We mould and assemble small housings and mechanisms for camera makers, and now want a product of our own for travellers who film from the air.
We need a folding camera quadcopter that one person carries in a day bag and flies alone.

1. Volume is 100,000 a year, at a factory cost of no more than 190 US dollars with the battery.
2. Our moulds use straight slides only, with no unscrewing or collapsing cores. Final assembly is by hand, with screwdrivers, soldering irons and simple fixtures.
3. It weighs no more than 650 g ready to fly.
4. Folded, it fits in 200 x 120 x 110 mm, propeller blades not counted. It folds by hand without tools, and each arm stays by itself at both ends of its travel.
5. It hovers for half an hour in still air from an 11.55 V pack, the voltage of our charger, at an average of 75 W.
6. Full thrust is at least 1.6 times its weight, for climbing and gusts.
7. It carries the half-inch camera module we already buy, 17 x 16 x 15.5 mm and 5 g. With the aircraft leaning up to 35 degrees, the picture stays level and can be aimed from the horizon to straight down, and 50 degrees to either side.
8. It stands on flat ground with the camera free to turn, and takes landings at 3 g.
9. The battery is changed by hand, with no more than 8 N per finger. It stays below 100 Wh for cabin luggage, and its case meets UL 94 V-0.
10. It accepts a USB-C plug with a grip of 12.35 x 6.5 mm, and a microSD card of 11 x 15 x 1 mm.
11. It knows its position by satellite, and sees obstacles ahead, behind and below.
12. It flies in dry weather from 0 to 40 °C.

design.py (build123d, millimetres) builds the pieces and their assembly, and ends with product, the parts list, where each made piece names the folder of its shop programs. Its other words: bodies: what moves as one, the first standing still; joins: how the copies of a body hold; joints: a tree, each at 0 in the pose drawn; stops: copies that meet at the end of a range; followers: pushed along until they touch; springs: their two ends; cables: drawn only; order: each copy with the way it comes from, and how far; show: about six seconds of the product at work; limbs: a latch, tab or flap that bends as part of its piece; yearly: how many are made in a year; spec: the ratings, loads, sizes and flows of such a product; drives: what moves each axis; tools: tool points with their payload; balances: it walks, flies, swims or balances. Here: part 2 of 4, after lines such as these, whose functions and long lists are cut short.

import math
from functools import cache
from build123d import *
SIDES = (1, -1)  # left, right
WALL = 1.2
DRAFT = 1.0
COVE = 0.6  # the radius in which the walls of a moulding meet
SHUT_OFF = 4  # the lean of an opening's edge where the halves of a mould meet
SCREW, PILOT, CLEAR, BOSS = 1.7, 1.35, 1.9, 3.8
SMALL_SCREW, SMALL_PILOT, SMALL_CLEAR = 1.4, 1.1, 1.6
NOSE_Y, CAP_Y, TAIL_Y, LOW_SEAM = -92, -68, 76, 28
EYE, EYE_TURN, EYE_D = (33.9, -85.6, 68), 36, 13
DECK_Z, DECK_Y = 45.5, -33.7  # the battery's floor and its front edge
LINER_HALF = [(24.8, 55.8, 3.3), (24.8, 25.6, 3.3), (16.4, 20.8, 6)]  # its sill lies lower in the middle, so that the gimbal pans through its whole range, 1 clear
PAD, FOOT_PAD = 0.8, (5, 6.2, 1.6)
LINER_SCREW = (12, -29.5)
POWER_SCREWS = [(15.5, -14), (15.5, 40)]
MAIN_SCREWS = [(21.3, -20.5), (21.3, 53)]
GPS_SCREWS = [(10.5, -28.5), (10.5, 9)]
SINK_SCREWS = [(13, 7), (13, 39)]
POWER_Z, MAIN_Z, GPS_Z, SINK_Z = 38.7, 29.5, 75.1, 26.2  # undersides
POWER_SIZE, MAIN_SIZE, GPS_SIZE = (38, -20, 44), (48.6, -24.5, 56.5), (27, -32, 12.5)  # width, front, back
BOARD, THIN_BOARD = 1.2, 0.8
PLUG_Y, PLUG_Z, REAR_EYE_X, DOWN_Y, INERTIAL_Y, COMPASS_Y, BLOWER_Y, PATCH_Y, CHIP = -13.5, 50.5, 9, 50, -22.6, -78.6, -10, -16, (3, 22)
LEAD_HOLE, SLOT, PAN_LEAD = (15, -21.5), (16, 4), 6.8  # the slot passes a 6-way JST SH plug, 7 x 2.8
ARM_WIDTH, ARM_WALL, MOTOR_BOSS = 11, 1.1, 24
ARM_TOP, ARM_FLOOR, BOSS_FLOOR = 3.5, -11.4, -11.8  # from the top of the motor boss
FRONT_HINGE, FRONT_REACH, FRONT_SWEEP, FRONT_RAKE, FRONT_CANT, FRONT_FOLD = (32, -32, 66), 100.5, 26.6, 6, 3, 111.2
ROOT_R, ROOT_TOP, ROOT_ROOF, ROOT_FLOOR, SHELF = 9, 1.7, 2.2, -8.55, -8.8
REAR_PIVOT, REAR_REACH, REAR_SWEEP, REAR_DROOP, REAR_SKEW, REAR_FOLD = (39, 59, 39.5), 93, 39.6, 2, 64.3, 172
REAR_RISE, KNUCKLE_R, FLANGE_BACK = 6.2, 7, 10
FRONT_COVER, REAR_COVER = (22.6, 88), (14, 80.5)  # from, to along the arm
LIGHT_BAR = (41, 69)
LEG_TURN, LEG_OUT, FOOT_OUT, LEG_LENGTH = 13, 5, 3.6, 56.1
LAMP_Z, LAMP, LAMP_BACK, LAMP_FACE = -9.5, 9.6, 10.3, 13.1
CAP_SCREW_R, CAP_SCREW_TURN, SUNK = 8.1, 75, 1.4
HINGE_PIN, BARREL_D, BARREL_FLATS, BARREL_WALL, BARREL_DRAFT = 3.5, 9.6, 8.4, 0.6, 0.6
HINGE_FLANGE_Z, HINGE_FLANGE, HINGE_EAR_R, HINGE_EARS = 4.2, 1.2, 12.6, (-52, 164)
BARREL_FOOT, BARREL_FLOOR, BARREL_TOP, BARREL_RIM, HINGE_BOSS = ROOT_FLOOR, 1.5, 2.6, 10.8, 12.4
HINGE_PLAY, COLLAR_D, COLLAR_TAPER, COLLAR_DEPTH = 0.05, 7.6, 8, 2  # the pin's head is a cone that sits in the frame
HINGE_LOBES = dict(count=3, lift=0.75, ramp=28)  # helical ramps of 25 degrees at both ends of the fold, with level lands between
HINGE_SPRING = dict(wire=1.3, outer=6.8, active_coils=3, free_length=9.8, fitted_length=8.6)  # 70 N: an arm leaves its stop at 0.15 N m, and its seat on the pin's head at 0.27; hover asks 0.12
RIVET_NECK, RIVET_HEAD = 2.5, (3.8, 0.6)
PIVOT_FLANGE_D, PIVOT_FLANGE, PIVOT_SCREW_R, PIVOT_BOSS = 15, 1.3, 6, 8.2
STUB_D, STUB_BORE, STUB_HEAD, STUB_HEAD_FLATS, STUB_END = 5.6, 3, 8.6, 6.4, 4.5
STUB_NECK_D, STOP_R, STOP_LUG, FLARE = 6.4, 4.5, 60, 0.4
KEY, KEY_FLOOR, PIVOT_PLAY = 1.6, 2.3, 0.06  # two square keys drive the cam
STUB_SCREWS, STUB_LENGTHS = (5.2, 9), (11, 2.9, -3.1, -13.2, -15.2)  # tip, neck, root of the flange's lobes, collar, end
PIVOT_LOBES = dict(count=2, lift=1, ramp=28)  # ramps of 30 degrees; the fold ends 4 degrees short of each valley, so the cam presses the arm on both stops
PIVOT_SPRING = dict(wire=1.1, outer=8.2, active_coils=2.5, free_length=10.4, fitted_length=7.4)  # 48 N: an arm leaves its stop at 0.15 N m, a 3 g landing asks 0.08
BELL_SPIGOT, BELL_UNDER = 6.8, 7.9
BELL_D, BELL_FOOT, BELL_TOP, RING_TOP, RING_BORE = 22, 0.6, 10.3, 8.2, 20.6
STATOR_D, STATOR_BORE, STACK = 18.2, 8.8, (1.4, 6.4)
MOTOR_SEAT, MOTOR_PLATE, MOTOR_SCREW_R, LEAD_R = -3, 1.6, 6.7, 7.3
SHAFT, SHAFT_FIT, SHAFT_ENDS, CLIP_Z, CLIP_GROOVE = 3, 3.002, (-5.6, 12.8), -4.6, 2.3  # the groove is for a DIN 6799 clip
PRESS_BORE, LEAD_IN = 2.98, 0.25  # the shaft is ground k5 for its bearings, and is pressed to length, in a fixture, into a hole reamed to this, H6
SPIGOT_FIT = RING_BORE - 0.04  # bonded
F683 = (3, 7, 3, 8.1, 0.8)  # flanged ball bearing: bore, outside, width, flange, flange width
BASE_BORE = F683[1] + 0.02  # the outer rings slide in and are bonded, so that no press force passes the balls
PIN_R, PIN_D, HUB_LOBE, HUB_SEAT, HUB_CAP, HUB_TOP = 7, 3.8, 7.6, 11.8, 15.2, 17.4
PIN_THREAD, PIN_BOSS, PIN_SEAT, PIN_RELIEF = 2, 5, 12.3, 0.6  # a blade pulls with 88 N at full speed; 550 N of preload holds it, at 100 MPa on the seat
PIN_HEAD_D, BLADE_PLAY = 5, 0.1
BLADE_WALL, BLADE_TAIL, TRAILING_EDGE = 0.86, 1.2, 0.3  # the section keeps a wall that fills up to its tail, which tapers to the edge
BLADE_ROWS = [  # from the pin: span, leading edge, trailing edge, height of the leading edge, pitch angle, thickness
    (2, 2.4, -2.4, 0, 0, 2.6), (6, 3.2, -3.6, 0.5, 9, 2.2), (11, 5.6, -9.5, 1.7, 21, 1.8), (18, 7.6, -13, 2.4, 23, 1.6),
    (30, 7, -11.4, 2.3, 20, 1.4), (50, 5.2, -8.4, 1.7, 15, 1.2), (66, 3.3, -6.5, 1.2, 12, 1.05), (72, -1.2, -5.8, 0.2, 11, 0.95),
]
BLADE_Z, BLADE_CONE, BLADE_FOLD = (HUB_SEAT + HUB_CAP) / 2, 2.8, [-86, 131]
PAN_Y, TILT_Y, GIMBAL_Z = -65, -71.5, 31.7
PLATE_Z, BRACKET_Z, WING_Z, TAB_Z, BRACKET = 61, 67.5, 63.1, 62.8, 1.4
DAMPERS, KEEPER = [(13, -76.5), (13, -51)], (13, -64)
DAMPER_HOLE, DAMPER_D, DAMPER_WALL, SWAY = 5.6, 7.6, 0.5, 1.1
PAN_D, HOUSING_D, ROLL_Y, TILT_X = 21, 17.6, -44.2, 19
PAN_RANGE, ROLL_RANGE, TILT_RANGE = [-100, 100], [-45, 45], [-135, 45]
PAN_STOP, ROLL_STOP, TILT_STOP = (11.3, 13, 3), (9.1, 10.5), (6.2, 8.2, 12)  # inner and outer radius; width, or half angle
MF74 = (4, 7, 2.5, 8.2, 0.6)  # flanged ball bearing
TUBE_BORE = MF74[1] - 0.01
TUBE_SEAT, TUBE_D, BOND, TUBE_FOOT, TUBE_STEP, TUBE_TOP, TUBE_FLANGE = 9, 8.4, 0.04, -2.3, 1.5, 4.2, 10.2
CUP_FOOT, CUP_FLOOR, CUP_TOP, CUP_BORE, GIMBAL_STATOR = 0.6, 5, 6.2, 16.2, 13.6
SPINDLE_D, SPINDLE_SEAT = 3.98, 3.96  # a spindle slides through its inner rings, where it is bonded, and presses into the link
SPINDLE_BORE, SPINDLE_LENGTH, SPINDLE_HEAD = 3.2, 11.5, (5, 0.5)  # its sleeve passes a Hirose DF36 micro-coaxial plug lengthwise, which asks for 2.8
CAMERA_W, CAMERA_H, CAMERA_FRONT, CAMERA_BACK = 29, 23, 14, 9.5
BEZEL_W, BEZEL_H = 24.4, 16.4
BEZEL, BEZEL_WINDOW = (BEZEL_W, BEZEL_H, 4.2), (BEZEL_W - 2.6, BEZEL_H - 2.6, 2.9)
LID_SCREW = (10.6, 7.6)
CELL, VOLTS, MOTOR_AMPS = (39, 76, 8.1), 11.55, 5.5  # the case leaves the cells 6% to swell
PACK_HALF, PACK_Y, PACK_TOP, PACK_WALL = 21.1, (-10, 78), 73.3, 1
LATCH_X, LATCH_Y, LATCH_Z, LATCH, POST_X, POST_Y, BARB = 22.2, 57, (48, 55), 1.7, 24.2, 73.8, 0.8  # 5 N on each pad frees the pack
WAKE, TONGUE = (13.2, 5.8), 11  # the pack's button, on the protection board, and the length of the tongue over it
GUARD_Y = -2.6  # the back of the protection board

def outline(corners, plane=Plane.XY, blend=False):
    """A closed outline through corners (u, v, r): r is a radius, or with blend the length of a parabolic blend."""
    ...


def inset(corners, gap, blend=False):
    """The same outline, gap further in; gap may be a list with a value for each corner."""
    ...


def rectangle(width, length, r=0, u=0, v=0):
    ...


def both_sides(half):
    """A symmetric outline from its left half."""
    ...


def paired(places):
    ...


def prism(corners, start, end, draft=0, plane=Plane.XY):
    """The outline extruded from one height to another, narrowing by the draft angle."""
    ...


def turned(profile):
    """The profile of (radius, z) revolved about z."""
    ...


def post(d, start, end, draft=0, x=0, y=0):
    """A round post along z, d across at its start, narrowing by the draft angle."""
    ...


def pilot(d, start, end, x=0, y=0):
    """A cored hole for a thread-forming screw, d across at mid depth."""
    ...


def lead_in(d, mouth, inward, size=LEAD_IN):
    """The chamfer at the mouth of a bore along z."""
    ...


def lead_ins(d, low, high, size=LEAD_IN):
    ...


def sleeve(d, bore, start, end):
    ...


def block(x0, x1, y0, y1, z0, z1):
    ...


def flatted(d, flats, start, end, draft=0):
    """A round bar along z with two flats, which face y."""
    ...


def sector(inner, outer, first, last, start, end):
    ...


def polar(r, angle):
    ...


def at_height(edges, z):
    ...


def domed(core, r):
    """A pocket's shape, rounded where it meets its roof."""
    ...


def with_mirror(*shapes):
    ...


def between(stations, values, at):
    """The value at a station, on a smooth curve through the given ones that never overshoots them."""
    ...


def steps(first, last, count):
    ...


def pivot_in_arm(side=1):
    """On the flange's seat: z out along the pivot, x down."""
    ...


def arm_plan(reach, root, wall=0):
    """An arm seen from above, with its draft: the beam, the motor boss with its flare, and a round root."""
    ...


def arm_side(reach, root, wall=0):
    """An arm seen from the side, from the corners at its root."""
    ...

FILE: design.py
def arm_edges(reach, wall=0):
    """The bevels along an arm's back."""
    y, z = ARM_WIDTH / 2 - 0.25 - wall * 0.7, ARM_TOP - wall * 0.7
    bevel = prism([(y - 2.6, z + 0.5, 0), (y - 0.3, z - 0.45, 1), (y + 0.35, z - 1.45, 0), (y + 3, z - 1.45, 0), (y + 3, z + 0.5, 0)], 11.5, reach - 11, plane=Plane.YZ)
    return [bevel, bevel.mirror(Plane.XZ)]


def cap_screws(turn=0):
    return [polar(CAP_SCREW_R, turn + side * CAP_SCREW_TURN) for side in SIDES]


def cover_screws(span):
    return [(span[0] + 5, 0), (span[1] - 5, 0)]


def motor_screws():
    return [polar(MOTOR_SCREW_R, angle) for angle in (0, 120, 240)]


FRONT_ROOT = [(18, ARM_TOP, 3), (12.5, ROOT_TOP, 3), (-15, ROOT_TOP, 0), (-15, ROOT_FLOOR, 0), (18, ROOT_FLOOR, 2), (22, ARM_FLOOR, 2)]
REAR_ROOT = [(18, ARM_TOP, 5), (8, 0.3, 2), (-15, 0.3, 0), (-15, ARM_FLOOR, 0)]
COVER_SEAT = ARM_FLOOR + ARM_WALL


def arm_room(reach, root, root_r=0, wall=ARM_WALL):
    with BuildPart() as room:
        add(arm_plan(reach, 0, wall) & arm_side(reach, root, wall))
        roof = room.edges().filter_by(lambda edge: min(edge.start_point().Z, edge.end_point().Z) > ARM_FLOOR / 2)
        if wall == ARM_WALL:
            fillet(roof.filter_by(lambda edge: abs(edge.center().Y) > wall or edge.center().X > reach), wall / 2)
        if root_r:
            add(domed(post(2 * (root_r - wall), BOSS_FLOOR, ROOT_TOP - ROOT_ROOF * wall / ARM_WALL, DRAFT), wall / 2))
        else:
            add(Rot(Z=-REAR_SKEW) * prism(rectangle(30, 2 * (KNUCKLE_R + wall - ARM_WALL) + 0.1), -20, 10, -0.5), mode=Mode.SUBTRACT)
    return room.part


def arm_beam(reach, root, span, turn, root_r=0):
    """What front and rear arms share: a channel, open below, that ends in the motor's boss."""
    with BuildPart() as arm:
        add(arm_plan(reach, root_r) & arm_side(reach, root))
        add(arm_edges(reach), mode=Mode.SUBTRACT)
        add(arm_room(reach, root, root_r), mode=Mode.SUBTRACT)
        bosses = [(x, y, COVER_SEAT + SUNK, ARM_TOP) for x, y in cover_screws(span)] + [(reach + x, y, BOSS_FLOOR + SUNK, MOTOR_SEAT) for x, y in cap_screws(turn)]
        add([post(3, z, roof - 0.5, -0.7, x, y) for x, y, z, roof in bosses])
        add([pilot(SMALL_PILOT, z, z + 4.6, x, y) for x, y, z, roof in bosses], mode=Mode.SUBTRACT)
        add(post(BELL_D - 1.7, MOTOR_SEAT, 1, -DRAFT, reach), mode=Mode.SUBTRACT)  # the motor's seat
        with BuildSketch(Plane.XY.offset(MOTOR_SEAT)):
            with Locations((reach, 0)):
                Circle(F683[3] / 2 + 0.15)
                with Locations(*motor_screws()):
                    Circle(1.1)
                with Locations((-LEAD_R, 0)):
                    Circle(1.7)
        extrude(amount=-MOTOR_PLATE - 0.1, mode=Mode.SUBTRACT)
    return arm.part


def lamp_house(gap=0):
    """The pad of a front lamp, in the leg's frame; with a gap, its notch in the motor boss."""
    plan = rectangle(LAMP + 1.8 + 2 * gap, LAMP + 1.6 + 2 * gap + 10 * bool(gap), 2.6 + gap, 0, LAMP_Z - 5 * bool(gap))
    return prism(plan, LAMP_BACK - bool(gap), LAMP_FACE + gap, 0 if gap else DRAFT, Plane.YZ)


def sunk_screws(places, seat):
    """Raised seats up to that height, and the pockets and holes that hide the screws' heads in them."""
    seats = [post(4.8, seat - SUNK - 0.5, seat, 2, x, y) for x, y in places]
    return seats, [post(2.9, seat - 1.1, seat - 5, -2, x, y) + post(SMALL_CLEAR, seat - 2, seat, 0, x, y) for x, y in places]


def root_mouth():
    """The wires' way out of a front arm."""
    fan = prism([(0, 0, 0), *[(*polar(2 * ROOT_R, angle), 0) for angle in (86, 156, 227)]], ROOT_TOP - ROOT_ROOF - 0.2, ROOT_FLOOR - 1, -SHUT_OFF)
    return fan & sleeve(2 * ROOT_R + 2, 2 * ROOT_R - 4, ROOT_FLOOR - 1, ROOT_TOP)


def lamp_notch():
    return Pos(X=FRONT_REACH) * Rot(Z=-LEG_TURN) * lamp_house(0.08)


@cache
def make_front_arm_left():
    with BuildPart() as arm:
        add(arm_beam(FRONT_REACH, FRONT_ROOT, FRONT_COVER, -LEG_TURN, ROOT_R))
        add(arm_plan(FRONT_REACH, ROOT_R, 0.4) & prism([(-12, ROOT_TOP - ROOT_ROOF, 0), (13, ROOT_TOP - ROOT_ROOF, 0), (19.5, ARM_TOP - 0.7, 0), (18, ARM_TOP - 0.7, 0), (12.5, ROOT_TOP - 0.7, 0), (-12, ROOT_TOP - 0.7, 0)], -12, 12, plane=Plane.XZ))
        add(post(HINGE_BOSS, ROOT_FLOOR, ROOT_TOP - 0.5, -0.7))  # a thicker roof and a boss take the load to the hinge
        fillet(at_height(arm.edges(), ROOT_TOP - ROOT_ROOF).filter_by(lambda edge: edge.is_closed), ARM_WALL / 2)
        up_to_roof = prism([(2, ROOT_FLOOR, 0), (23, ROOT_FLOOR, 0), (23, ARM_TOP - 0.8, 0), (18, ARM_TOP - 0.8, 0), (12.5, ROOT_TOP - 0.6, 0), (2, ROOT_TOP - 0.6, 0)], -6, 6, plane=Plane.XZ)
        for side in SIDES:  # thicker walls behind the faces that meet the stops
            add(prism([(8, side * 4.9, 0), (8, side * 3.6, 0.3), (17, side * 3.6, 0), (22, side * 4.9, 0)], ROOT_FLOOR, ARM_TOP, -0.5) & up_to_roof)
        ribs = [(2.4, 0.7, 0), (14.6, 0.7, 0.3), (14.6, -4.2, 0), (8.8, -4.2, 0), (8.8, -5.15, 0), (2.4, -5.15, 0)]  # from the open stop to the barrel, round two pockets
        add(prism(ribs, ROOT_FLOOR + 0.2, ARM_TOP, -0.5) & up_to_roof)
        add([domed(prism(rectangle(length, 2.7, 0.7, x, -2.05), ROOT_FLOOR, ROOT_TOP - ROOT_ROOF, 0.5), ARM_WALL / 2) for x, length in ((7.7, 2.6), (11.8, 3.2))], mode=Mode.SUBTRACT)
        add([root_mouth(), hinge_socket(), lamp_notch()], mode=Mode.SUBTRACT)
    return arm.part


def hinge_socket():
    """Keyed for the hinge's barrel, which slides in up to its rim and is bonded."""
    return flatted(BARREL_D + BOND, BARREL_FLATS + BOND, BARREL_FOOT, BARREL_TOP, -BARREL_DRAFT)


def make_front_arm_right():
    return mirror(make_front_arm_left(), Plane.XZ)


def knuckle():
    return pivot_in_arm() * turned([(0, 3), (KNUCKLE_R - 0.1, 3), (KNUCKLE_R, 3.4), (KNUCKLE_R, 14), (KNUCKLE_R - 1.8, 16.4), (0, 16.4)])


def stub_socket():
    """Keyed for the pivot's stub."""
    return pivot_in_arm() * flatted(STUB_HEAD + 0.1, STUB_HEAD_FLATS + 0.1, 2, STUB_LENGTHS[0])


def rear_lead_way():
    """From the end of the stub into the arm's channel; it opens downward."""
    (x0, y0), (x1, y1) = polar(0.6, -REAR_SKEW), polar(4.6, -REAR_SKEW)
    return prism([(x0 - 1.6, y0 - 0.8, 0), (x1 - 1.4, y1 + 0.1, 0.8), (x1 + 2, -4.1, 0.8), (12, -4.1, 0), (12, 0.4, 0), (x0 + 2.4, y0 + 1.1, 0)], -15, -REAR_RISE + 2.2, 0.5)


@cache
def make_rear_arm_left():
    pivot = pivot_in_arm()
    beam = arm_beam(REAR_REACH, REAR_ROOT, REAR_COVER, 0)
    with BuildPart() as arm:
        add([beam, knuckle()])
        add([stub_socket(), rear_lead_way()], mode=Mode.SUBTRACT)
        for z in STUB_SCREWS:
            add([pivot * Pos(Z=z) * Rot(Y=90) * shape for shape in (post(1.8, 3, 9), post(3.5, KNUCKLE_R - 1.4, 9))], mode=Mode.SUBTRACT)
    return arm.part


def make_rear_arm_right():
    return mirror(make_rear_arm_left(), Plane.XZ)


def channel_cover(span):
    """A strip that closes an arm from below."""
    seats, pockets = sunk_screws(cover_screws(span), COVER_SEAT + SUNK)
    with BuildPart() as cover:
        with BuildSketch(Plane.XY.offset(ARM_FLOOR)):
            with Locations((sum(span) / 2, 0)):
                RectangleRounded(span[1] - span[0], ARM_WIDTH - 2 * ARM_WALL - 0.2, 1)
        extrude(amount=ARM_WALL)
        add(seats)
        add(pockets, mode=Mode.SUBTRACT)
    return cover.part


def make_front_arm_cover():
    return channel_cover(FRONT_COVER)


def make_rear_arm_cover():
    with BuildPart() as cover:
        add(channel_cover(REAR_COVER))
        add(prism(rectangle(LIGHT_BAR[1] - LIGHT_BAR[0] - 1.9, 6.1, 1, sum(LIGHT_BAR) / 2), ARM_FLOOR, COVER_SEAT), mode=Mode.SUBTRACT)
    return cover.part


def make_light_bar():
    length, middle = LIGHT_BAR[1] - LIGHT_BAR[0], sum(LIGHT_BAR) / 2
    with BuildPart() as bar:
        add(prism(rectangle(length, 9.6, 1.6, middle), ARM_FLOOR, ARM_FLOOR - 2.2, 14))
        add(prism(rectangle(length - 2, 6, 1, middle), ARM_FLOOR, COVER_SEAT + 0.3))  # its spigot carries the lamp board
        add(prism(rectangle(length - 4, 4, 0.5, middle), COVER_SEAT + 0.3, ARM_FLOOR - 1, DRAFT), mode=Mode.SUBTRACT)
    return bar.part


def make_motor_cap():
    r = MOTOR_BOSS / 2
    seats, pockets = sunk_screws(cap_screws(), BOSS_FLOOR + SUNK)
    with BuildPart() as cap:
        with BuildSketch(Plane.XZ):
            Polygon((0, BOSS_FLOOR - 2.3), (r - 2.2, BOSS_FLOOR - 2.3), (r - 1.2, BOSS_FLOOR - 1.6), (r - 0.7, BOSS_FLOOR), (r - 6.4, BOSS_FLOOR), (r - 7, BOSS_FLOOR - 1.1), (0, BOSS_FLOOR - 1.1), align=None)
        revolve(axis=Axis.Z)
        add(seats)
        add(pockets, mode=Mode.SUBTRACT)
    return cap.part


def leg_tube(wall=0):
    top, foot = BOSS_FLOOR - 0.5, PAD - LEG_LENGTH
    levels = [(rectangle(11.4, 11, 2.6, LEG_OUT), top + 2 * bool(wall)), (rectangle(7, 8.6, 2.2, FOOT_OUT), foot + 1.6 * wall)]
    return Solid.make_loft([outline(inset(plan, wall), Plane.XY.offset(z)) for plan, z in levels], ruled=True)


def lamp_room():
    """For the lamp board."""
    return prism(rectangle(8.6, 16, 1, 0, LAMP_Z + 3.7), 5, LAMP_BACK, plane=Plane.YZ)


@cache
def make_leg():
    seats, pockets = sunk_screws(cap_screws(), BOSS_FLOOR + SUNK)
    with BuildPart() as leg:
        add(post(MOTOR_BOSS - 0.8, BOSS_FLOOR, BOSS_FLOOR - 1.1, 15))
        add(leg_tube())
        fillet(leg.edges().group_by(Axis.Z)[0], 0.6)
        add([lamp_house(), *seats])
        add([leg_tube(1), *pockets], mode=Mode.SUBTRACT)
        add(lamp_room(), mode=Mode.SUBTRACT)
        add(prism(rectangle(LAMP - 2.4, LAMP - 2.4, 1.4, 0, LAMP_Z), LAMP_BACK - 0.1, 15, plane=Plane.YZ), mode=Mode.SUBTRACT)
    return leg.part


def make_lamp_lens():
    """z points out of the leg, from the face of its pad."""
    with BuildPart() as lens:
        add(prism(rectangle(LAMP, LAMP, 2.4), 0, 1.2, 8))
        fillet(lens.edges().group_by(Axis.Z)[-1], 0.4)
        with BuildSketch():
            RectangleRounded(LAMP - 2.5, LAMP - 2.5, 1.4)
            RectangleRounded(LAMP - 4.5, LAMP - 4.5, 0.5, mode=Mode.SUBTRACT)
        extrude(amount=-1.6)
    return lens.part


def make_foot_pad():
    with BuildPart() as pad:
        with BuildSketch():
            RectangleRounded(*FOOT_PAD)
        extrude(amount=PAD)
    return pad.part


# ---------------------------------------------------------------- rotors

def make_motor_base():
    with BuildPart() as base:
        add(post(BELL_D - 2, MOTOR_SEAT, -0.4, 2))
        add(post(STATOR_BORE + 1.4, -0.4, STACK[0], 2))
        add(post(STATOR_BORE, *STACK, 0.7))
        Hole(BASE_BORE / 2, 12)
        add(lead_ins(BASE_BORE, MOTOR_SEAT, STACK[1]), mode=Mode.SUBTRACT)
        with Locations(*motor_screws()):
            Hole(1, 4)
        with Locations((-LEAD_R, 0)):
            Hole(1.5, 4)
    return base.part


def make_lead_sleeve():
    return sleeve(2.96, 2.2, MOTOR_SEAT, -0.4)


def wound_stator(outside, bore, stack, teeth, overhang):
    """Laminated teeth with a coil on each."""
    z, high = sum(stack) / 2, stack[1] - stack[0]
    inner, outer = bore / 2 + 0.09 * outside - 0.7, outside / 2 - 0.5
    with BuildPart() as stator:
        with BuildSketch(Plane.XY.offset(stack[0])):
            Circle(outside / 2)
            Circle(bore / 2, mode=Mode.SUBTRACT)
            with PolarLocations(outside / 2, teeth, 180 / teeth):
                Rectangle(outside - 2 * inner, 0.4, mode=Mode.SUBTRACT)
        extrude(amount=high)
        wide = 2 * inner * math.tan(math.pi / teeth) - 0.45
        coil = prism(rectangle(wide, high + 2 * overhang, wide * 0.4, 0, z), inner, outer, plane=Plane.YZ)
        add([Rot(Z=360 * k / teeth) * coil for k in range(teeth)])
    return stator.part


def magnet_ring(outside, bore, start, end, poles):
    with BuildPart() as ring:
        with BuildSketch(Plane.XY.offset(start)):
            Circle(outside / 2)
            Circle(bore / 2, mode=Mode.SUBTRACT)
            with PolarLocations(bore / 2, poles):
                Rectangle((outside - bore) * 0.7, 0.5, mode=Mode.SUBTRACT)
        extrude(amount=end - start)
    return ring.part


def make_motor_stator():
    return wound_stator(STATOR_D, STATOR_BORE + 0.04, STACK, 12, 1.1)


def make_motor_magnets():
    return magnet_ring(RING_BORE - 0.06, STATOR_D + 0.4, *STACK, 14)


def make_rotor_ring():
    with BuildPart() as ring:
        with BuildSketch(Plane.XZ):
            Polygon((RING_BORE / 2, BELL_FOOT), (BELL_D / 2 - 0.2, BELL_FOOT), (BELL_D / 2, BELL_FOOT + 0.2), (BELL_D / 2, RING_TOP), (RING_BORE / 2 + 0.2, RING_TOP), (RING_BORE / 2, RING_TOP - 0.2), align=None)
        revolve(axis=Axis.Z)
    return ring.part


def bell_windows():
    """Four openings between the bridge that carries the propeller and a cross spoke."""
    with BuildSketch(Plane.XY.offset(BELL_SPIGOT - 1)) as windows:
        Circle(BELL_D / 2 - 1.9)
        Circle(3.6, mode=Mode.SUBTRACT)
        Rectangle(BELL_D, PIN_BOSS + 0.4, mode=Mode.SUBTRACT)
        Rectangle(1.6, BELL_D, mode=Mode.SUBTRACT)
        fillet(windows.vertices(), 0.8)
    return windows.sketch


def make_bell():
    r = BELL_D / 2
    with BuildPart() as bell:
        with BuildSketch(Plane.XZ):
            Polygon((PRESS_BORE / 2, STACK[1] + F683[4]), (2.1, STACK[1] + F683[4]), (2.5, BELL_UNDER), (r - 1.9, BELL_UNDER), (r - 1.8, BELL_SPIGOT), (SPIGOT_FIT / 2 - 0.2, BELL_SPIGOT), (SPIGOT_FIT / 2, BELL_SPIGOT + 0.2),
                    (SPIGOT_FIT / 2, RING_TOP), (r, RING_TOP), (r, RING_TOP + 0.6), (r - 0.8, BELL_TOP), (PRESS_BORE / 2, BELL_TOP), align=None)
        revolve(axis=Axis.Z)
        add(lead_in(PRESS_BORE, STACK[1] + F683[4], 1), mode=Mode.SUBTRACT)
        extrude(bell_windows(), 6, mode=Mode.SUBTRACT)
        add([post(PIN_BOSS, BELL_TOP, PIN_SEAT, 3, side * PIN_R) for side in SIDES])  # they drive the hub and carry the blade pins
        with Locations((PIN_R, 0, PIN_SEAT), (-PIN_R, 0, PIN_SEAT)):
            CounterBoreHole(PIN_THREAD / 2, PIN_THREAD / 2 + 0.15, PIN_RELIEF, 5)  # M2
    return bell.part


def make_motor_shaft():
    r, (foot, top) = SHAFT_FIT / 2, SHAFT_ENDS
    with BuildPart() as shaft:
        with BuildSketch(Plane.XZ):
            Polygon((0, foot), (r - 0.2, foot), (r, foot + 0.2), (r, CLIP_Z - 0.05), (CLIP_GROOVE / 2, CLIP_Z - 0.05), (CLIP_GROOVE / 2, CLIP_Z + 0.6), (r, CLIP_Z + 0.6), (r, top - 0.3), (r - 0.3, top), (0, top), align=None)
        revolve(axis=Axis.Z)
    return shaft.part


def hub_plan(z, lobe, waist, hole):
    with BuildSketch(Plane.XY.offset(z)) as plan:
        with Locations((PIN_R, 0), (-PIN_R, 0)):
            Circle(lobe / 2)
        Rectangle(2 * PIN_R, waist)
        fillet([v for v in plan.vertices() if abs(v.X) < PIN_R], 1.5)
        with Locations((PIN_R, 0), (-PIN_R, 0)):
            Circle(hole / 2 + 0.075, mode=Mode.SUBTRACT)
    return plan.sketch


def make_hub():
    with BuildPart() as hub:
        extrude(hub_plan(BELL_TOP, HUB_LOBE - 0.6, 6, PIN_BOSS), HUB_SEAT - BELL_TOP)
        add(post(4.9, HUB_SEAT, HUB_CAP, 4))
        add(post(2.2, HUB_CAP, HUB_CAP + 1))  # locates the cap
        add(post(SHAFT + 0.1, BELL_TOP, HUB_SEAT + 1.4), mode=Mode.SUBTRACT)  # centres on the motor's shaft
    return hub.part


def make_hub_cap():
    with BuildPart() as cap:
        extrude(hub_plan(HUB_CAP, HUB_LOBE, 6, PIN_D), 1.4)
        with BuildSketch(Plane.XY.offset(HUB_CAP + 1.4)):
            with Locations((PIN_R, 0), (-PIN_R, 0)):
                Circle(HUB_LOBE / 2)
                Circle(PIN_HEAD_D / 2 + 0.2, mode=Mode.SUBTRACT)
        extrude(amount=HUB_TOP - HUB_CAP - 1.4)
        chamfer([e for e in cap.edges().group_by(Axis.Z)[-1] if e.radius > 3], 0.4)
        with Locations((0, 0, HUB_TOP)):
            Hole(1.15)
    return cap.part


PIN_HEAD, PIN_SOCKET = HUB_CAP + 1.4, (1.5, 0.9)
BLADE_PIN_PROFILE = [(0, BELL_UNDER), (PIN_THREAD / 2, BELL_UNDER), (PIN_THREAD / 2, PIN_SEAT), (PIN_D / 2, PIN_SEAT), (PIN_D / 2, PIN_HEAD),
                     (PIN_HEAD_D / 2, PIN_HEAD), (PIN_HEAD_D / 2, PIN_HEAD + 0.7), (PIN_HEAD_D / 2 - 0.3, PIN_HEAD + 1), (0, PIN_HEAD + 1)]


def make_blade_pin():
    """A shoulder screw, M2: the blade swings on its shoulder."""
    with BuildPart() as pin:
        with BuildSketch(Plane.XZ):
            Polygon(*BLADE_PIN_PROFILE, align=None)
        revolve(axis=Axis.Z)
        with BuildSketch(Plane.XY.offset(PIN_HEAD + 1)):
            RegularPolygon(PIN_SOCKET[0] / 2, 6, major_radius=False)
        extrude(amount=-PIN_SOCKET[1], mode=Mode.SUBTRACT)
    return pin.part


def blade_sections():
    """Three points of each section's camber line, from the leading edge, and its thickness."""
    spans = [row[0] for row in BLADE_ROWS]
    for x in (2, 4, 6, 8.5, 11, 14, 18, 23, 30, 38, 46, 53, 59, 64, 67, 69.5, 72):
        lead, trail, rise, pitch, thick = (between(spans, [row[k] for row in BLADE_ROWS], x) for k in range(1, 6))
        rise += BLADE_CONE * (x / spans[-1]) ** 1.5
        a = Vector(x, lead, rise)
        b = Vector(x, trail, rise - (lead - trail) * math.tan(math.radians(pitch)))
        yield a, a + (b - a) * 0.4 + Vector(0, 0, (lead - trail) * pitch / 250), b, thick


@cache
def make_blade_ccw():
    """An aerofoil with a round nose. The recess under its eye takes the bell's boss, so it doesn't go on upside down."""
    wires = []
    for a, m, b, thick in blade_sections():
        tail = b + (m - b).normalized() * BLADE_TAIL
        camber = (a, a, a + (m - a) * 0.05, (a * 2 + m) / 3, m, tail)
        halves = [Vector(0, 0, h) for h in (0, 0.5 * thick, 0.55 * thick, 0.55 * thick, 0.53 * thick, BLADE_WALL / 2 * (m - b).length / (m - b).Y)]
        upper, lower = ([p + h * side for p, h in zip(camber, halves)] for side in SIDES)
        land = Vector(0, 0, TRAILING_EDGE / 2)
        wires.append(Wire([Edge.make_bezier(*upper), *Wire.make_polygon([upper[-1], b + land, b - land, lower[-1]], close=False).edges(), Edge.make_bezier(*reversed(lower))]))
    half = (HUB_CAP - HUB_SEAT - BLADE_PLAY) / 2
    with BuildPart() as blade:
        add(Solid.make_loft(wires))
        add(post(HUB_LOBE - 0.6, -half, half))
        Hole((PIN_D + BLADE_PLAY) / 2, 3)
        add(post(PIN_BOSS + 0.2, -half, PIN_SEAT + 0.15 - BLADE_Z), mode=Mode.SUBTRACT)
    return blade.part


def make_blade_cw():
    return mirror(make_blade_ccw(), Plane.XZ)


# ---------------------------------------------------------------- gimbal

LINK = 1.8  # a link's thickness at a motor's seat
DISC_Z = PLATE_Z - CUP_TOP  # the top of the pan arm
BRIDGE_Y, BRIDGE_HALF = ROLL_Y - CUP_TOP - 0.1, 4.5  # the back of the yoke, and half its height
CAMERA_FACE = TILT_X + TUBE_FOOT - MF74[4]  # where the camera meets the tilt motor's bearing
KEEPER_TOP, STOP_DRAFT = BRACKET_Z + BRACKET + SWAY, 2
WIRE_FLARE = 0.8  # the pan arm's hole is countersunk up to the spindle's sleeve, clear of the wires


def make_gimbal_plate():
    inner, outer, wide = PAN_STOP
    face = wide / 2 - (PLATE_Z - DISC_Z + 0.4) * math.tan(math.radians(STOP_DRAFT))
    stop = Pos(Y=PAN_Y) * Rot(Z=PAN_RANGE[0]) * prism(rectangle(1.4, outer - inner + 1, 0, face + 0.7, (inner + outer - 1) / 2), PLATE_Z, PLATE_Z - wide, STOP_DRAFT)
    with BuildPart() as plate:
        add(prism(both_sides([(17.5, -82, 4), (18, -60, 5), (20.5, -50, 5), (20.5, -38, 2)]), PLATE_Z, PLATE_Z + WALL))
        add(post(TUBE_FLANGE + 1, PLATE_Z + WALL, PLATE_Z + LINK, 0, 0, PAN_Y))
        add(post(PAN_D + 1, PLATE_Z, DISC_Z + 0.5, 1.5, 0, PAN_Y))  # shrouds the pan motor
        add(post(PAN_D - 1.6, PLATE_Z, DISC_Z + 0.5, -0.6, 0, PAN_Y), mode=Mode.SUBTRACT)
        fillet(at_height(plate.edges(), PLATE_Z).filter_by(lambda edge: edge.is_closed), COVE)
        add(with_mirror(stop))
        for x, y in paired([KEEPER]):  # they pass the bracket without touching it; their washers catch the gimbal if a damper lets go
            add(post(DAMPER_HOLE - 2 * SWAY, KEEPER_TOP, PLATE_Z + WALL, -0.6, x, y) - pilot(PILOT, KEEPER_TOP, KEEPER_TOP - 6, x, y))
        fillet(at_height(plate.edges(), PLATE_Z + WALL).filter_by(lambda edge: edge.is_closed and edge.radius < TUBE_SEAT / 2), COVE)
        with Locations((0, PAN_Y, PLATE_Z)):
            Hole(TUBE_SEAT / 2, 3)
        with Locations(*[(x, y, PLATE_Z) for x, y in paired(DAMPERS)]):
            Hole(DAMPER_HOLE / 2, 2)
        add(prism(rectangle(3, 1, 0.3, 0, PAN_Y + PAN_LEAD), PLATE_Z, PLATE_Z + LINK), mode=Mode.SUBTRACT)  # the pan motor's tail
    return plate.part


def roll_stop():
    """A roof over the roll motor, whose edges meet the yoke's bridge."""
    lean, root, tip = math.radians(ROLL_RANGE[1]), PAN_Y - ROLL_Y - 0.2, PAN_Y - BRIDGE_Y + 1.8
    at_bridge = both_sides([((r * math.cos(lean) - BRIDGE_HALF) / math.sin(lean), GIMBAL_Z + r, 0) for r in ROLL_STOP])
    return prism(inset(at_bridge, (root - tip + 1.8) * math.tan(math.radians(DRAFT))), root, tip, DRAFT, Plane.XZ)


def make_pan_arm():
    """Drawn about the pan axis, at the gimbal's own heights."""
    back, foot = ROLL_Y - PAN_Y, DISC_Z - 2.6
    side = [(5, foot - 0.6, 0), (back - 2.5, foot - 1, 0.8), (back, foot - 3.5, 0.8), (back, GIMBAL_Z, 0), (back + LINK, GIMBAL_Z, 0), (back + LINK, foot - 2.6, 2), (back - 1.6, DISC_Z - 0.3, 2), (5, DISC_Z - 0.3, 0)]
    with BuildPart() as arm:
        add(turned([(0, foot - 0.6), (PAN_D / 2 - 2.6, foot - 0.6), (PAN_D / 2, foot + 1.4), (PAN_D / 2 - 0.05, DISC_Z), (0, DISC_Z)]))
        add(prism(side, -5, 5, plane=Plane.YZ))
        add(Pos(0, back, GIMBAL_Z) * Rot(X=-90) * post(HOUSING_D, 0, LINK))
        inner, outer, wide = PAN_STOP
        add([prism(rectangle(wide, outer - inner, 0, 0, (inner + outer) / 2), DISC_Z - 0.4, PLATE_Z - 0.8, STOP_DRAFT), roll_stop()])  # the lug meets the plate's stops
        add([post(SPINDLE_SEAT, foot - 1, DISC_Z), lead_in(SPINDLE_SEAT, DISC_Z, -1), lead_in(SPINDLE_SEAT, foot - 0.6, 1, WIRE_FLARE)], mode=Mode.SUBTRACT)
        add([Pos(0, back, GIMBAL_Z) * Rot(X=-90) * cut for cut in (post(TUBE_SEAT, -1, 3), lead_in(TUBE_SEAT, LINK, -1))], mode=Mode.SUBTRACT)
    return arm.part


def yoke_gap():
    """The camera's room between the yoke's arms."""
    back, x = BRIDGE_Y - TILT_Y, TILT_X - LINK
    inner = both_sides([(x, -12, 0), (x, back - 5.7, 1.5), (TILT_X - 6.7, back - 2.2, 1.5)])
    return [prism(inner, 0, end, -2) for end in (10, -10)]

def make_yoke():
    """Drawn about the crossing of the roll and tilt axes."""
    back, outer = BRIDGE_Y - TILT_Y, TILT_X
    plan = both_sides([(outer - 0.1, 0, 0), (outer - 0.1, back - 5, 3), (outer - 6, back, 3)])
    with BuildPart() as yoke:
        add([prism(plan, 0, end, 1.5) for end in (BRIDGE_HALF, -BRIDGE_HALF)])
        add(Pos(Y=back) * Rot(X=90) * post(HOUSING_D - 5, -0.1, 2.3))
        add([Rot(Y=turn) * post(HOUSING_D, outer - LINK - 0.5, outer) for turn in (90, -90)])
        add(yoke_gap(), mode=Mode.SUBTRACT)
        near, far, half = TILT_STOP
        lug = [(y, side * y * math.tan(math.radians(half)), 0) for y, side in ((near, -1), (far, -1), (far, 1), (near, 1))]
        add(with_mirror(prism(lug, CAMERA_FACE + 0.15, outer - 1, plane=Plane.YZ)))  # the tilt stops
        add(Rot(Y=90) * post(TUBE_SEAT, -outer - 1, outer + 1), mode=Mode.SUBTRACT)
        add([Pos(Y=back) * Rot(X=90) * cut for cut in (post(SPINDLE_SEAT, -1, 3), lead_in(SPINDLE_SEAT, -0.1, 1))], mode=Mode.SUBTRACT)
    return yoke.part


def make_gimbal_cup():
    """A gimbal motor's steel rotor."""
    r = HOUSING_D / 2
    with BuildPart() as cup:
        with BuildSketch(Plane.XZ):
            Polygon((SPINDLE_SEAT / 2, CUP_FLOOR), (CUP_BORE / 2, CUP_FLOOR), (CUP_BORE / 2, CUP_FOOT + 0.2), (CUP_BORE / 2 + 0.2, CUP_FOOT), (r, CUP_FOOT), (r, CUP_TOP), (SPINDLE_SEAT / 2, CUP_TOP), align=None)
        revolve(axis=Axis.Z)
    return cup.part


def make_tilt_cap():
    with BuildPart() as cap:
        Cylinder(HOUSING_D / 2, 2, align=(Align.CENTER, Align.CENTER, Align.MIN))
        fillet(cap.edges().group_by(Axis.Z)[-1], 0.7)
        chamfer(cap.edges().group_by(Axis.Z)[0], 0.3)
        add(post(HOUSING_D - 4, 0, 0.9), mode=Mode.SUBTRACT)
    return cap.part


def idler_notch():
    """For the camera's cable."""
    return prism(rectangle(3, 4, 0, 0, HOUSING_D / 2 - 1), -0.5, 3.4, 2)


def make_idler_cap():
    """Of zinc and thick-walled: it balances the tilt motor about the roll axis."""
    r, top = HOUSING_D / 2, CUP_TOP + 2
    with BuildPart() as cap:
        with BuildSketch(Plane.XZ):
            Polygon((r - 1.8, 0), (r, 0), (r - 0.1, CUP_TOP), (r - 0.4, CUP_TOP + 0.1), (r - 0.45, top - 0.5), (r - 1, top), (0, top), (0, top - 1), (r - 2.1, top - 1), align=None)
        revolve(axis=Axis.Z)
        add(idler_notch(), mode=Mode.SUBTRACT)
    return cap.part


def camera_skin(wall=0):
    if wall:
        levels = [(-CAMERA_BACK - 1, 0), (CAMERA_FRONT - 2.4, 0.55), (CAMERA_FRONT - 1.5 * wall, 0.8)]
    else:
        levels = [(-CAMERA_BACK, 0.2), (0, 0), (CAMERA_FRONT - 2.2, 0.25), (CAMERA_FRONT, 1.4)]
    return Solid.make_loft([outline(inset(rectangle(CAMERA_W, CAMERA_H, 6), wall + less), Plane.XY.offset(z)) for z, less in levels], ruled=True)


def lid_screws():
    return [LID_SCREW, (-LID_SCREW[0], -LID_SCREW[1])]


@cache
def camera_room():
    with BuildPart() as room:
        add(camera_skin(1.3))
        add([post(5.2, -CAMERA_BACK - 2, CAMERA_FRONT, -1.5, x * 1.09, y * 1.09) for x, y in lid_screws()], mode=Mode.SUBTRACT)
    return room.part


@cache
def make_camera_case():
    """z is the line of sight, from the tilt axis."""
    face, room, (near, far, half) = CAMERA_FACE, camera_room(), TILT_STOP
    with BuildPart() as case:
        add(camera_skin())
        add([Rot(Y=turn) * turned([(0, 12), (9.3, 12), (9.3, CAMERA_W / 2 - 0.4), (far + 0.1, face - 0.4), (3, face - 0.3), (2.6, face), (0, face)]) for turn in (90, -90)])
        add(with_mirror(Rot(Y=90) * sector(near, far, TILT_RANGE[1] + half, 360 + TILT_RANGE[0] - half, face - 0.6, TILT_X - LINK - 0.3)))  # their ends meet the yoke's tilt stops
        add(room, mode=Mode.SUBTRACT)
        with BuildSketch(Plane.XY.offset(CAMERA_FRONT)):
            RectangleRounded(BEZEL_W + 0.1, BEZEL_H + 0.1, 4.25)
        extrude(amount=-0.6, mode=Mode.SUBTRACT)
        add([post(9.8, 8, 20), *[Rot(Y=90) * cut for cut in (post(SPINDLE_SEAT, -20, 20), *lead_ins(SPINDLE_SEAT, -face, face))]], mode=Mode.SUBTRACT)
        add([post(d, -CAMERA_BACK, -CAMERA_BACK + depth, 0, x, y) for x, y in lid_screws() for d, depth in ((1.6, 3.6), (1.25, 4.5))], mode=Mode.SUBTRACT)  # M1.6
    return case.part


def make_camera_lid():
    plan = inset(rectangle(CAMERA_W, CAMERA_H, 6), 0.2)
    with BuildPart() as lid:
        add(prism(plan, -CAMERA_BACK, -CAMERA_BACK - WALL, 10))
        add(prism(rectangle(12, CAMERA_H - 2.9, 1), -CAMERA_BACK, -CAMERA_BACK + 0.8, 3) - prism(rectangle(14, CAMERA_H - 5.4), -CAMERA_BACK + 1, -CAMERA_BACK))
        with Locations(*[(x, y, -CAMERA_BACK) for x, y in lid_screws()]):
            Hole(0.9, 2)
    return lid.part


def make_camera_module():
    front = CAMERA_FRONT - 1.95
    with BuildPart() as module:
        add([post(9.6, front, front + 0.4), post(13, 2, front), prism(rectangle(16, 15, 1.5), -2, 2), prism(rectangle(17, 16, 3), -3, -2)])
    return module.part


def make_camera_lens():
    with BuildPart() as lens:
        with BuildSketch(Plane.XZ):
            with BuildLine():
                Polyline((0, 0.9), (0, 0), (4.5, 0), (4.5, 0.5), (3.2, 0.5), (3, 0.3))
                TangentArc((0, 0.9), (3, 0.3), tangent=(1, 0))
            make_face()
        revolve(axis=Axis.Z)
    return lens.part


def make_camera_glass():
    with BuildPart() as glass:
        with BuildSketch(Plane.XY.offset(CAMERA_FRONT - 0.6)):
            RectangleRounded(BEZEL_W - 2.7, BEZEL_H - 2.7, 2.9)
        extrude(amount=0.8)
    return glass.part


def make_eye_camera():
    with BuildPart() as camera:
        add([prism(rectangle(7, 7), -9.5, -5), post(5.5, -5, -1)])
        with Locations((0, 0, -2.8)):
            Sphere(2.5)
    return camera.part


def make_bearing_tube():
    """It goes in from behind its link, and its flange carries the gimbal's weight; the stator stops on its step."""
    bore, seat, nose = TUBE_BORE / 2, (TUBE_SEAT - BOND) / 2, (TUBE_D - BOND) / 2
    with BuildPart() as tube:
        with BuildSketch(Plane.XZ):
            Polygon((bore, TUBE_FOOT), (TUBE_FLANGE / 2, TUBE_FOOT), (TUBE_FLANGE / 2, -LINK), (seat, -LINK), (seat, TUBE_STEP - 0.15), (seat - 0.15, TUBE_STEP), (nose, TUBE_STEP),
                    (nose, TUBE_TOP - 0.15), (nose - 0.15, TUBE_TOP), (bore, TUBE_TOP), align=None)
        revolve(axis=Axis.Z)
        add(lead_ins(TUBE_BORE, TUBE_FOOT, TUBE_TOP, 0.15), mode=Mode.SUBTRACT)
    return tube.part


def make_spindle():
    """Hollow, for the coaxial wires; the head's underside lies on z = 0."""
    r, (head, high) = SPINDLE_D / 2, SPINDLE_HEAD
    with BuildPart() as spindle:
        with BuildSketch(Plane.XZ):
            Polygon((SPINDLE_BORE / 2, high), (head / 2, high), (head / 2, 0), (r, 0), (r, 0.2 - SPINDLE_LENGTH), (r - 0.2, -SPINDLE_LENGTH), (SPINDLE_BORE / 2, -SPINDLE_LENGTH), align=None)
        revolve(axis=Axis.Z)
    return spindle.part


def make_spindle_sleeve():
    """It keeps the wires off the steel."""
    return sleeve(SPINDLE_BORE - 0.05, SPINDLE_BORE - 0.2, -SPINDLE_LENGTH, SPINDLE_HEAD[1])


def make_gimbal_stator():
    return wound_stator(GIMBAL_STATOR, TUBE_D, (TUBE_STEP, 3.7), 9, 0.6)


def make_gimbal_magnets():
    return magnet_ring(CUP_BORE - 0.05, GIMBAL_STATOR + 0.4, 1.2, 4, 12)


def make_hall_ring():
    with BuildPart() as ring:
        add(sleeve(CUP_BORE - 0.4, TUBE_SEAT + 0.2, 0, 0.3))
        with PolarLocations(CUP_BORE / 2 - 0.9, 2, 130, 150):
            Box(1, 1.6, 0.8, align=(Align.CENTER, Align.CENTER, Align.MIN))
    return ring.part


def make_damper():
    """A hollow ball of 30 Shore A silicone, with a lipped neck at each end. At 0.4 N/mm each, four hang the gimbal at 25 Hz, a fifth of the rotors' hover speed."""
    low, high, top = PLATE_Z + WALL, BRACKET_Z, BRACKET_Z + BRACKET
    neck, r, middle, seat = DAMPER_HOLE / 2, DAMPER_D / 2, (low + high) / 2, 0.6
    bore = neck - 0.6
    with BuildPart() as damper:
        with BuildSketch(Plane.XZ):
            with BuildLine():
                for end, far, way in ((low, PLATE_Z, 1), (high, top, -1)):
                    Polyline((neck, end + way * (seat + 0.3)), (neck + 0.7, end + way * seat), (neck + 0.7, end), (neck, end), (neck, far), (r, far), (r, far - way * 0.5), (neck, far - way * 1.2),
                             (bore, far - way * 1.2), (bore, end + way * (seat + 0.2)))
                ThreePointArc((neck, low + seat + 0.3), (r, middle), (neck, high - seat - 0.3))
                ThreePointArc((bore, low + seat + 0.2), (r - DAMPER_WALL, middle), (bore, high - seat - 0.2))
            make_face()
        revolve(axis=Axis.Z)
    return damper.part


def make_camera_bezel():
    with BuildPart() as bezel:
        with BuildSketch(Plane.XY.offset(CAMERA_FRONT - 0.6)):
            RectangleRounded(*BEZEL)
            RectangleRounded(*BEZEL_WINDOW, mode=Mode.SUBTRACT)
        extrude(amount=1.2)
    return bezel.part


def make_eye_bezel():
    with BuildPart() as bezel:
        with BuildSketch(Plane.XZ):
            Polygon((2.9, -2.2), (4.95, -2.2), (4.95, -1), (EYE_D / 2, -1), (EYE_D / 2, -0.2), (EYE_D / 2 - 0.3, 0.1), (5.2, 0.1), (4.8, -0.3), (2.9, -0.8), align=None)
        revolve(axis=Axis.Z)
    return bezel.part


def liner_mouth():
    return prism([(-90, 0, 0), (-39.3, 0, 0), (-39.3, 21, 0), (-43.1, 25, 0), (-46.6, 53.8, 0), (-36.5, 54.2, 0), (-36.5, 90, 0), (-90, 90, 0)], -60, 60, plane=Plane.YZ)


def make_bay_liner():
    plan, back = both_sides(LINER_HALF), -DECK_Y + 0.1
    with BuildPart() as liner:
        add(prism(plan, 48, back, 0.6, Plane.XZ))
        add(prism(inset(plan, 1), 48.1, back + WALL, 0.6, Plane.XZ), mode=Mode.SUBTRACT)
        add(liner_mouth(), mode=Mode.SUBTRACT)
        with BuildSketch(Plane.XZ.offset(back)):
            with Locations((0, 35.8)), GridLocations(4.2, 1, 11, 1):
                RectangleRounded(2.2, 15, 0.8)
        extrude(amount=2, mode=Mode.SUBTRACT)
        for x, y in paired([LINER_SCREW]):
            add(prism(rectangle(6.4, WALL + 0.08, 0, x, DECK_Z + WALL / 2 + 0.01), back + 0.2, -y - 2.8, 0.6, Plane.XZ) - post(CLEAR, DECK_Z - 1, DECK_Z + 2, 0, x, y))
    return liner.part


# ---------------------------------------------------------------- folding joints

def cam_lobes(root, way, count, lift, ramp):
    """Lobes with helical flanks, which stand up (way 1) or hang down from a face. A flank spans the angle ramp; two such cams nest fully."""
    wires = []
    for share in steps(-0.05, 1, 5):
        half = 90 / count + ramp * (0.5 - share)
        corners = [polar(1, -half), polar(9, -half), (10, 0), polar(9, half), polar(1, half)]
        wires.append(Wire.make_polygon([(x, y, root + way * lift * share) for x, y in corners]))
    lobe = Solid.make_loft(wires)
    return [Rot(Z=360 * k / count) * lobe for k in range(count)]


def cam_gap(lead, count, lift, ramp):
    """From root to root of two cams that stand lead degrees out of their nest."""
    return lift * (1 + lead / ramp)


SPRING_FOOT = BARREL_FOOT + BARREL_FLOOR
HINGE_MIDDLE = sum(HINGE_EARS) / 2 - 180
HINGE_SPREAD = HINGE_EARS[0] - HINGE_MIDDLE
HINGE_PITCH = 360 / HINGE_LOBES["count"]
HINGE_GAP = cam_gap(-HINGE_MIDDLE % HINGE_PITCH, **HINGE_LOBES)
CAM_D, CAM_FLATS = (size - 2 * BARREL_WALL + 0.1 for size in (BARREL_D, BARREL_FLATS))  # it runs where the barrel's draft has added 0.16


def make_hinge_flange():
    ears = [polar(HINGE_EAR_R, side * HINGE_SPREAD) for side in SIDES]
    with BuildPart() as flange:
        add([Rot(Z=HINGE_PITCH / 2) * lobe for lobe in cam_lobes(HINGE_FLANGE_Z, -1, **HINGE_LOBES)])
        add(sleeve(CAM_D - 0.1, HINGE_PIN + 1.3, 0, PIN_TOP), mode=Mode.INTERSECT)  # the lobes bear at their outer radius only
        with BuildSketch(Plane.XY.offset(HINGE_FLANGE_Z)):
            Circle(CAM_D / 2 + 0.2)
            for side in SIDES:
                with Locations(Rot(Z=side * HINGE_SPREAD) * Pos(HINGE_EAR_R / 2)):
                    SlotCenterToCenter(HINGE_EAR_R, 4.6)
            with Locations(*ears):
                Circle(CLEAR / 2, mode=Mode.SUBTRACT)
            Circle((RIVET_NECK + HINGE_PLAY) / 2, mode=Mode.SUBTRACT)
        extrude(amount=HINGE_FLANGE)
    return flange.part


def make_hinge_cam():
    """It stands on a ramp at each end of the fold, and so pulls the arm to the stop and presses it there. It is also the arm's upper bearing."""
    root, foot = HINGE_FLANGE_Z - HINGE_GAP, SPRING_FOOT + HINGE_SPRING["fitted_length"]
    with BuildPart() as cam:
        add([post(CAM_D + 1, foot, root), *cam_lobes(root, 1, **HINGE_LOBES)])
        add(flatted(CAM_D, CAM_FLATS, foot, HINGE_FLANGE_Z), mode=Mode.INTERSECT)
        Hole((HINGE_PIN + HINGE_PLAY) / 2, 8)
    return cam.part


def barrel_room():
    return flatted(BARREL_D - 2 * BARREL_WALL, BARREL_FLATS - 2 * BARREL_WALL, SPRING_FOOT, HINGE_FLANGE_Z, -BARREL_DRAFT)


def make_hinge_barrel():
    """Its floor is the arm's lower bearing, and its rim takes the arm's lift."""
    with BuildPart() as barrel:
        add([flatted(BARREL_D, BARREL_FLATS, BARREL_FOOT, ROOT_TOP, -BARREL_DRAFT), post(BARREL_RIM, ROOT_TOP, BARREL_TOP)])
        add(barrel_room(), mode=Mode.SUBTRACT)
        Hole((HINGE_PIN + HINGE_PLAY) / 2, 10)
    return barrel.part


PIN_TOP, PIN_TIP = HINGE_FLANGE_Z + HINGE_FLANGE, SHELF - COLLAR_DEPTH
HINGE_PIN_PROFILE = [(0, PIN_TIP), (COLLAR_D / 2 - (BARREL_FOOT - PIN_TIP) * math.tan(math.radians(COLLAR_TAPER)), PIN_TIP), (COLLAR_D / 2, BARREL_FOOT),
                     (HINGE_PIN / 2, BARREL_FOOT), (HINGE_PIN / 2, HINGE_FLANGE_Z), (RIVET_NECK / 2, HINGE_FLANGE_Z)]


def make_hinge_pin():
    """A shoulder rivet: its neck is spun over the flange, and its head sits in the frame and carries the barrel against the spring."""
    head, high = RIVET_HEAD
    with BuildPart() as pin:
        with BuildSketch(Plane.XZ):
            Polygon(*HINGE_PIN_PROFILE, (RIVET_NECK / 2, PIN_TOP), (head / 2, PIN_TOP), (head / 2, PIN_TOP + high), (0, PIN_TOP + high), align=None)
        revolve(axis=Axis.Z)
    return pin.part


def coil_spring(sizes):
    with BuildPart() as spring:
        with BuildSketch():
            Circle(sizes["outer"] / 2)
            Circle(sizes["outer"] / 2 - sizes["wire"], mode=Mode.SUBTRACT)
        extrude(amount=sizes["fitted_length"])
    return spring.part


def make_hinge_spring():
    return coil_spring(HINGE_SPRING)


def make_pivot_spring():
    return coil_spring(PIVOT_SPRING)


STUB_TIP, STUB_NECK, PIVOT_ROOT, STUB_COLLAR, STUB_TAIL = STUB_LENGTHS
PIVOT_GAP = cam_gap((180 - REAR_FOLD) / 2, **PIVOT_LOBES)


def make_pivot_flange():
    stop = (360 - STOP_LUG - REAR_FOLD) / 2
    with BuildPart() as flange:
        add([post(PIVOT_BOSS + 1, PIVOT_ROOT, 0), *[Rot(Z=90) * lobe for lobe in cam_lobes(PIVOT_ROOT, -1, **PIVOT_LOBES)]])
        add(post(PIVOT_BOSS, 0, STUB_COLLAR, 0.5), mode=Mode.INTERSECT)
        with BuildSketch():
            Circle(PIVOT_FLANGE_D / 2)
            with PolarLocations(PIVOT_SCREW_R, 3, 60):
                Circle(SMALL_CLEAR / 2, mode=Mode.SUBTRACT)
        extrude(amount=PIVOT_FLANGE)
        add(sector(STUB_NECK_D / 2 + 0.1, STOP_R, -stop, stop, PIVOT_FLANGE, STUB_NECK - 0.15))  # the stop for both ends of the fold
        Hole((STUB_D + PIVOT_PLAY) / 2, 6)
    return flange.part


def keys(width, floor, start, end):
    return [block(-width / 2, width / 2, side * floor, side * (STUB_D / 2 + 0.3), start, end) for side in SIDES]


def stub_blank():
    with BuildPart() as stub:
        add(flatted(STUB_HEAD, STUB_HEAD_FLATS, STUB_NECK, STUB_TIP))
        add(post(STUB_NECK_D - 0.1, PIVOT_FLANGE, STUB_NECK))
        add(sector(STUB_D / 2, STOP_R, 180 - STOP_LUG / 2, 180 + STOP_LUG / 2, PIVOT_FLANGE + 0.15, STUB_NECK))  # meets the flange's stop
        add(post(STUB_D, STUB_COLLAR, PIVOT_FLANGE))
        add(keys(KEY, KEY_FLOOR, STUB_COLLAR, PIVOT_ROOT + 0.1), mode=Mode.SUBTRACT)
        add(post(STUB_END - 0.1, STUB_TAIL, STUB_COLLAR))
        Hole(STUB_BORE / 2, 20)
        add(lead_in(STUB_BORE, STUB_TIP, -1, 0.5), mode=Mode.SUBTRACT)
        add([Pos(Z=z) * Rot(Y=90) * post(1.6, 0, 6) for z in STUB_SCREWS], mode=Mode.SUBTRACT)  # M1.6
    return stub.part


def countersink(d, size):
    return post(d + 2 * size, STUB_TAIL, STUB_TAIL + size, 45)


def make_pivot_stub():
    """Its tail is flared into the collar's countersink."""
    blank = stub_blank()
    with BuildPart() as stub:
        add([blank, countersink(STUB_END - 0.1, FLARE + 0.05) - post(STUB_BORE, STUB_TAIL, 0)])
        add(countersink(STUB_BORE, FLARE + 0.13), mode=Mode.SUBTRACT)
    return stub.part


def make_stub_sleeve():
    """It keeps the wires off the steel and off the screws' holes."""
    return sleeve(STUB_BORE - 0.05, STUB_BORE - 0.3, STUB_TAIL - 0.3, STUB_TIP)


def make_pivot_cam():
    root, foot = PIVOT_ROOT - PIVOT_GAP, STUB_COLLAR + PIVOT_SPRING["fitted_length"]
    with BuildPart() as cam:
        add([post(PIVOT_BOSS + 1, foot, root), *[Rot(Z=90) * lobe for lobe in cam_lobes(root, 1, **PIVOT_LOBES)]])
        add(post(PIVOT_BOSS - 0.1, foot, 0), mode=Mode.INTERSECT)
        Hole((STUB_D + PIVOT_PLAY) / 2, 8)
        add(keys(KEY - PIVOT_PLAY, KEY_FLOOR + PIVOT_PLAY, foot, root + PIVOT_LOBES["lift"] - 0.2))
    return cam.part


def make_pivot_collar():
    with BuildPart() as collar:
        with BuildSketch(Plane.XY.offset(STUB_TAIL)):
            Circle(PIVOT_BOSS / 2)
            Circle(STUB_END / 2, mode=Mode.SUBTRACT)
        extrude(amount=STUB_COLLAR - STUB_TAIL)
        add(countersink(STUB_END, FLARE), mode=Mode.SUBTRACT)
    return collar.part


# ---------------------------------------------------------------- battery

def pack_plan(wall=0):
    return inset(both_sides([(PACK_HALF, PACK_Y[0], 2), (PACK_HALF, PACK_Y[1], 3.5)]), wall)


def pack_latch():
    """A spring arm with a barb and a finger pad: pinch both to draw the battery out."""
    x, out, catch, end = LATCH_X, LATCH_X + LATCH, POST_Y - 0.2, PACK_Y[1] + 2.5
    plan = [(PACK_HALF - 0.7, LATCH_Y, 0), (out, LATCH_Y + 2, 1), (out, catch - 3.4, 0), (POST_X + BARB, catch - 0.4, 0), (POST_X + BARB, catch, 0), (out, catch, 0), (out, TAIL_Y + 0.6, 0),
            (out + 0.5, TAIL_Y + 1.4, 0.5), (out + 0.1, end, 0.6), (x, end, 0.4), (x, LATCH_Y + 4, 0.6), (PACK_HALF - 0.7, LATCH_Y + 4, 0)]
    return prism(plan, LATCH_Z[1], LATCH_Z[0], 0.5)


def wake_slot():
    """It frees a tongue of the front wall, which presses the pack's button."""
    x, z = WAKE[0], DECK_Z + PACK_WALL + WAKE[1]
    plan = [(x + u, z + v, 0) for u, v in ((-3.2, TONGUE), (-3.2, -3.2), (3.2, -3.2), (3.2, TONGUE), (2.2, TONGUE), (2.2, -2.2), (-2.2, -2.2), (-2.2, TONGUE))]
    return prism(plan, 1 - PACK_Y[0], -1.5 - PACK_Y[0], plane=Plane.XZ)


def pack_window():
    return block(-8.2, 8.2, PACK_Y[0] - 1, PACK_Y[0] + 1.5, PLUG_Z - 2.4, PLUG_Z + 2.4)


def make_battery_tray():
    rim = PACK_TOP - PACK_WALL
    with BuildPart() as tray:
        add(prism(pack_plan(), rim, DECK_Z, 0.5))
        add(prism(pack_plan(PACK_WALL), rim, DECK_Z + PACK_WALL, 0.5), mode=Mode.SUBTRACT)
        fillet(at_height(tray.edges(), DECK_Z + PACK_WALL), PACK_WALL / 2)
        add(with_mirror(pack_latch()))
        add(with_mirror(*[prism(rectangle(3.4, 1.1, 0, PACK_HALF - 2.3, y), DECK_Z + 0.5, DECK_Z + 9, 0.5) for y in (GUARD_Y + 0.6, GUARD_Y - THIN_BOARD - 0.6)]))  # the board's slots
        add([pack_window(), wake_slot()], mode=Mode.SUBTRACT)
    return tray.part


def make_battery_lid():
    rim = PACK_TOP - PACK_WALL
    with BuildPart() as lid:
        add(prism(pack_plan(), rim, PACK_TOP, 8))
        for y in (PACK_Y[0] + PACK_WALL + 0.55, PACK_Y[1] - PACK_WALL - 0.55):
            add(prism(rectangle(30, 1, 0.3, 0, y), rim, rim - 1.2, 2))
        add(with_mirror(prism(rectangle(1, 4, 0.3, PACK_HALF - PACK_WALL - 0.55, PACK_Y[0] + 4.4), rim, rim - 1.2, 2)))
    return lid.part


def make_cell():
    with BuildPart() as cell:
        with BuildSketch():
            RectangleRounded(CELL[0], CELL[1], 2.5)
        extrude(amount=CELL[2])
        fillet(cell.edges().filter_by(Plane.XY), 0.5)
    return cell.part


def blades():
    return [(x, 0) for x in steps(-6.25, 6.25, 5)]


def make_battery_plug():
    """Six blades at 2.5 pitch; it stands on the power board."""
    high = PLUG_Z - POWER_Z - BOARD
    with BuildPart() as plug:
        add(block(-8.5, 8.5, -3, 3, 0, high + 3))
        add([block(x - 0.3, x + 0.3, 3, 8.6, high - 1.6, high + 1.6) for x, _ in blades()])
    return plug.part


def make_battery_socket():
    with BuildPart() as socket:
        add(block(-8.5, 8.5, PACK_Y[0] + 1.4, GUARD_Y - THIN_BOARD, PLUG_Z - 3, PLUG_Z + 3))
        add([block(x - 0.3, x + 0.3, PACK_Y[0], PLUG_Y + 9.5, PLUG_Z - 2, PLUG_Z + 2) for x, _ in blades()], mode=Mode.SUBTRACT)
        add([prism(rectangle(1.8, 5.2, 0, x, PLUG_Z), -1.4 - PACK_Y[0], -2.4 - PACK_Y[0], 30, Plane.XZ) for x, _ in blades()], mode=Mode.SUBTRACT)  # funnels lead the blades to the sprung contacts
    return socket.part


# ---------------------------------------------------------------- boards, cooling and sensors

def bare_board(width, front, back, thickness, holes=(), r=2):
    with BuildPart() as board:
        with BuildSketch():
            with Locations((0, (front + back) / 2)):
                RectangleRounded(width, back - front, r)
            if holes:
                with Locations(*holes):
                    Circle(1, mode=Mode.SUBTRACT)
        extrude(amount=thickness)
    return board.part


BOARDS = {  # width, front, back, thickness, holes, corner
    "power": (*POWER_SIZE, BOARD, paired(POWER_SCREWS), 2), "main": (*MAIN_SIZE, BOARD, paired(MAIN_SCREWS + SINK_SCREWS), 2),
    "satellite": (*GPS_SIZE, THIN_BOARD, paired(GPS_SCREWS), 2), "inertial": (17, -5, 5, THIN_BOARD, [], 1),
    "protection": (38.6, 0, 24, THIN_BOARD, [], 1), "lamp": (8.4, -4.2, 4.2, THIN_BOARD, [], 1),
    "strip": (26, -3.4, 3.4, THIN_BOARD, [], 1), "antenna": (4, 0, 34, THIN_BOARD, [], 1), "compass": (15, -2.6, 2.6, THIN_BOARD, [], 1),
}


def make_power_board():
    return bare_board(*BOARDS["power"])


def make_main_board():
    return bare_board(*BOARDS["main"])


def make_satellite_board():
    return bare_board(*BOARDS["satellite"])


def make_inertial_board():
    return bare_board(*BOARDS["inertial"])


def make_protection_board():
    return bare_board(*BOARDS["protection"])


def make_lamp_board():
    return bare_board(*BOARDS["lamp"])


def make_strip_board():
    return bare_board(*BOARDS["strip"])


def make_antenna_board():
    return bare_board(*BOARDS["antenna"])


def make_compass_board():
    return bare_board(*BOARDS["compass"])
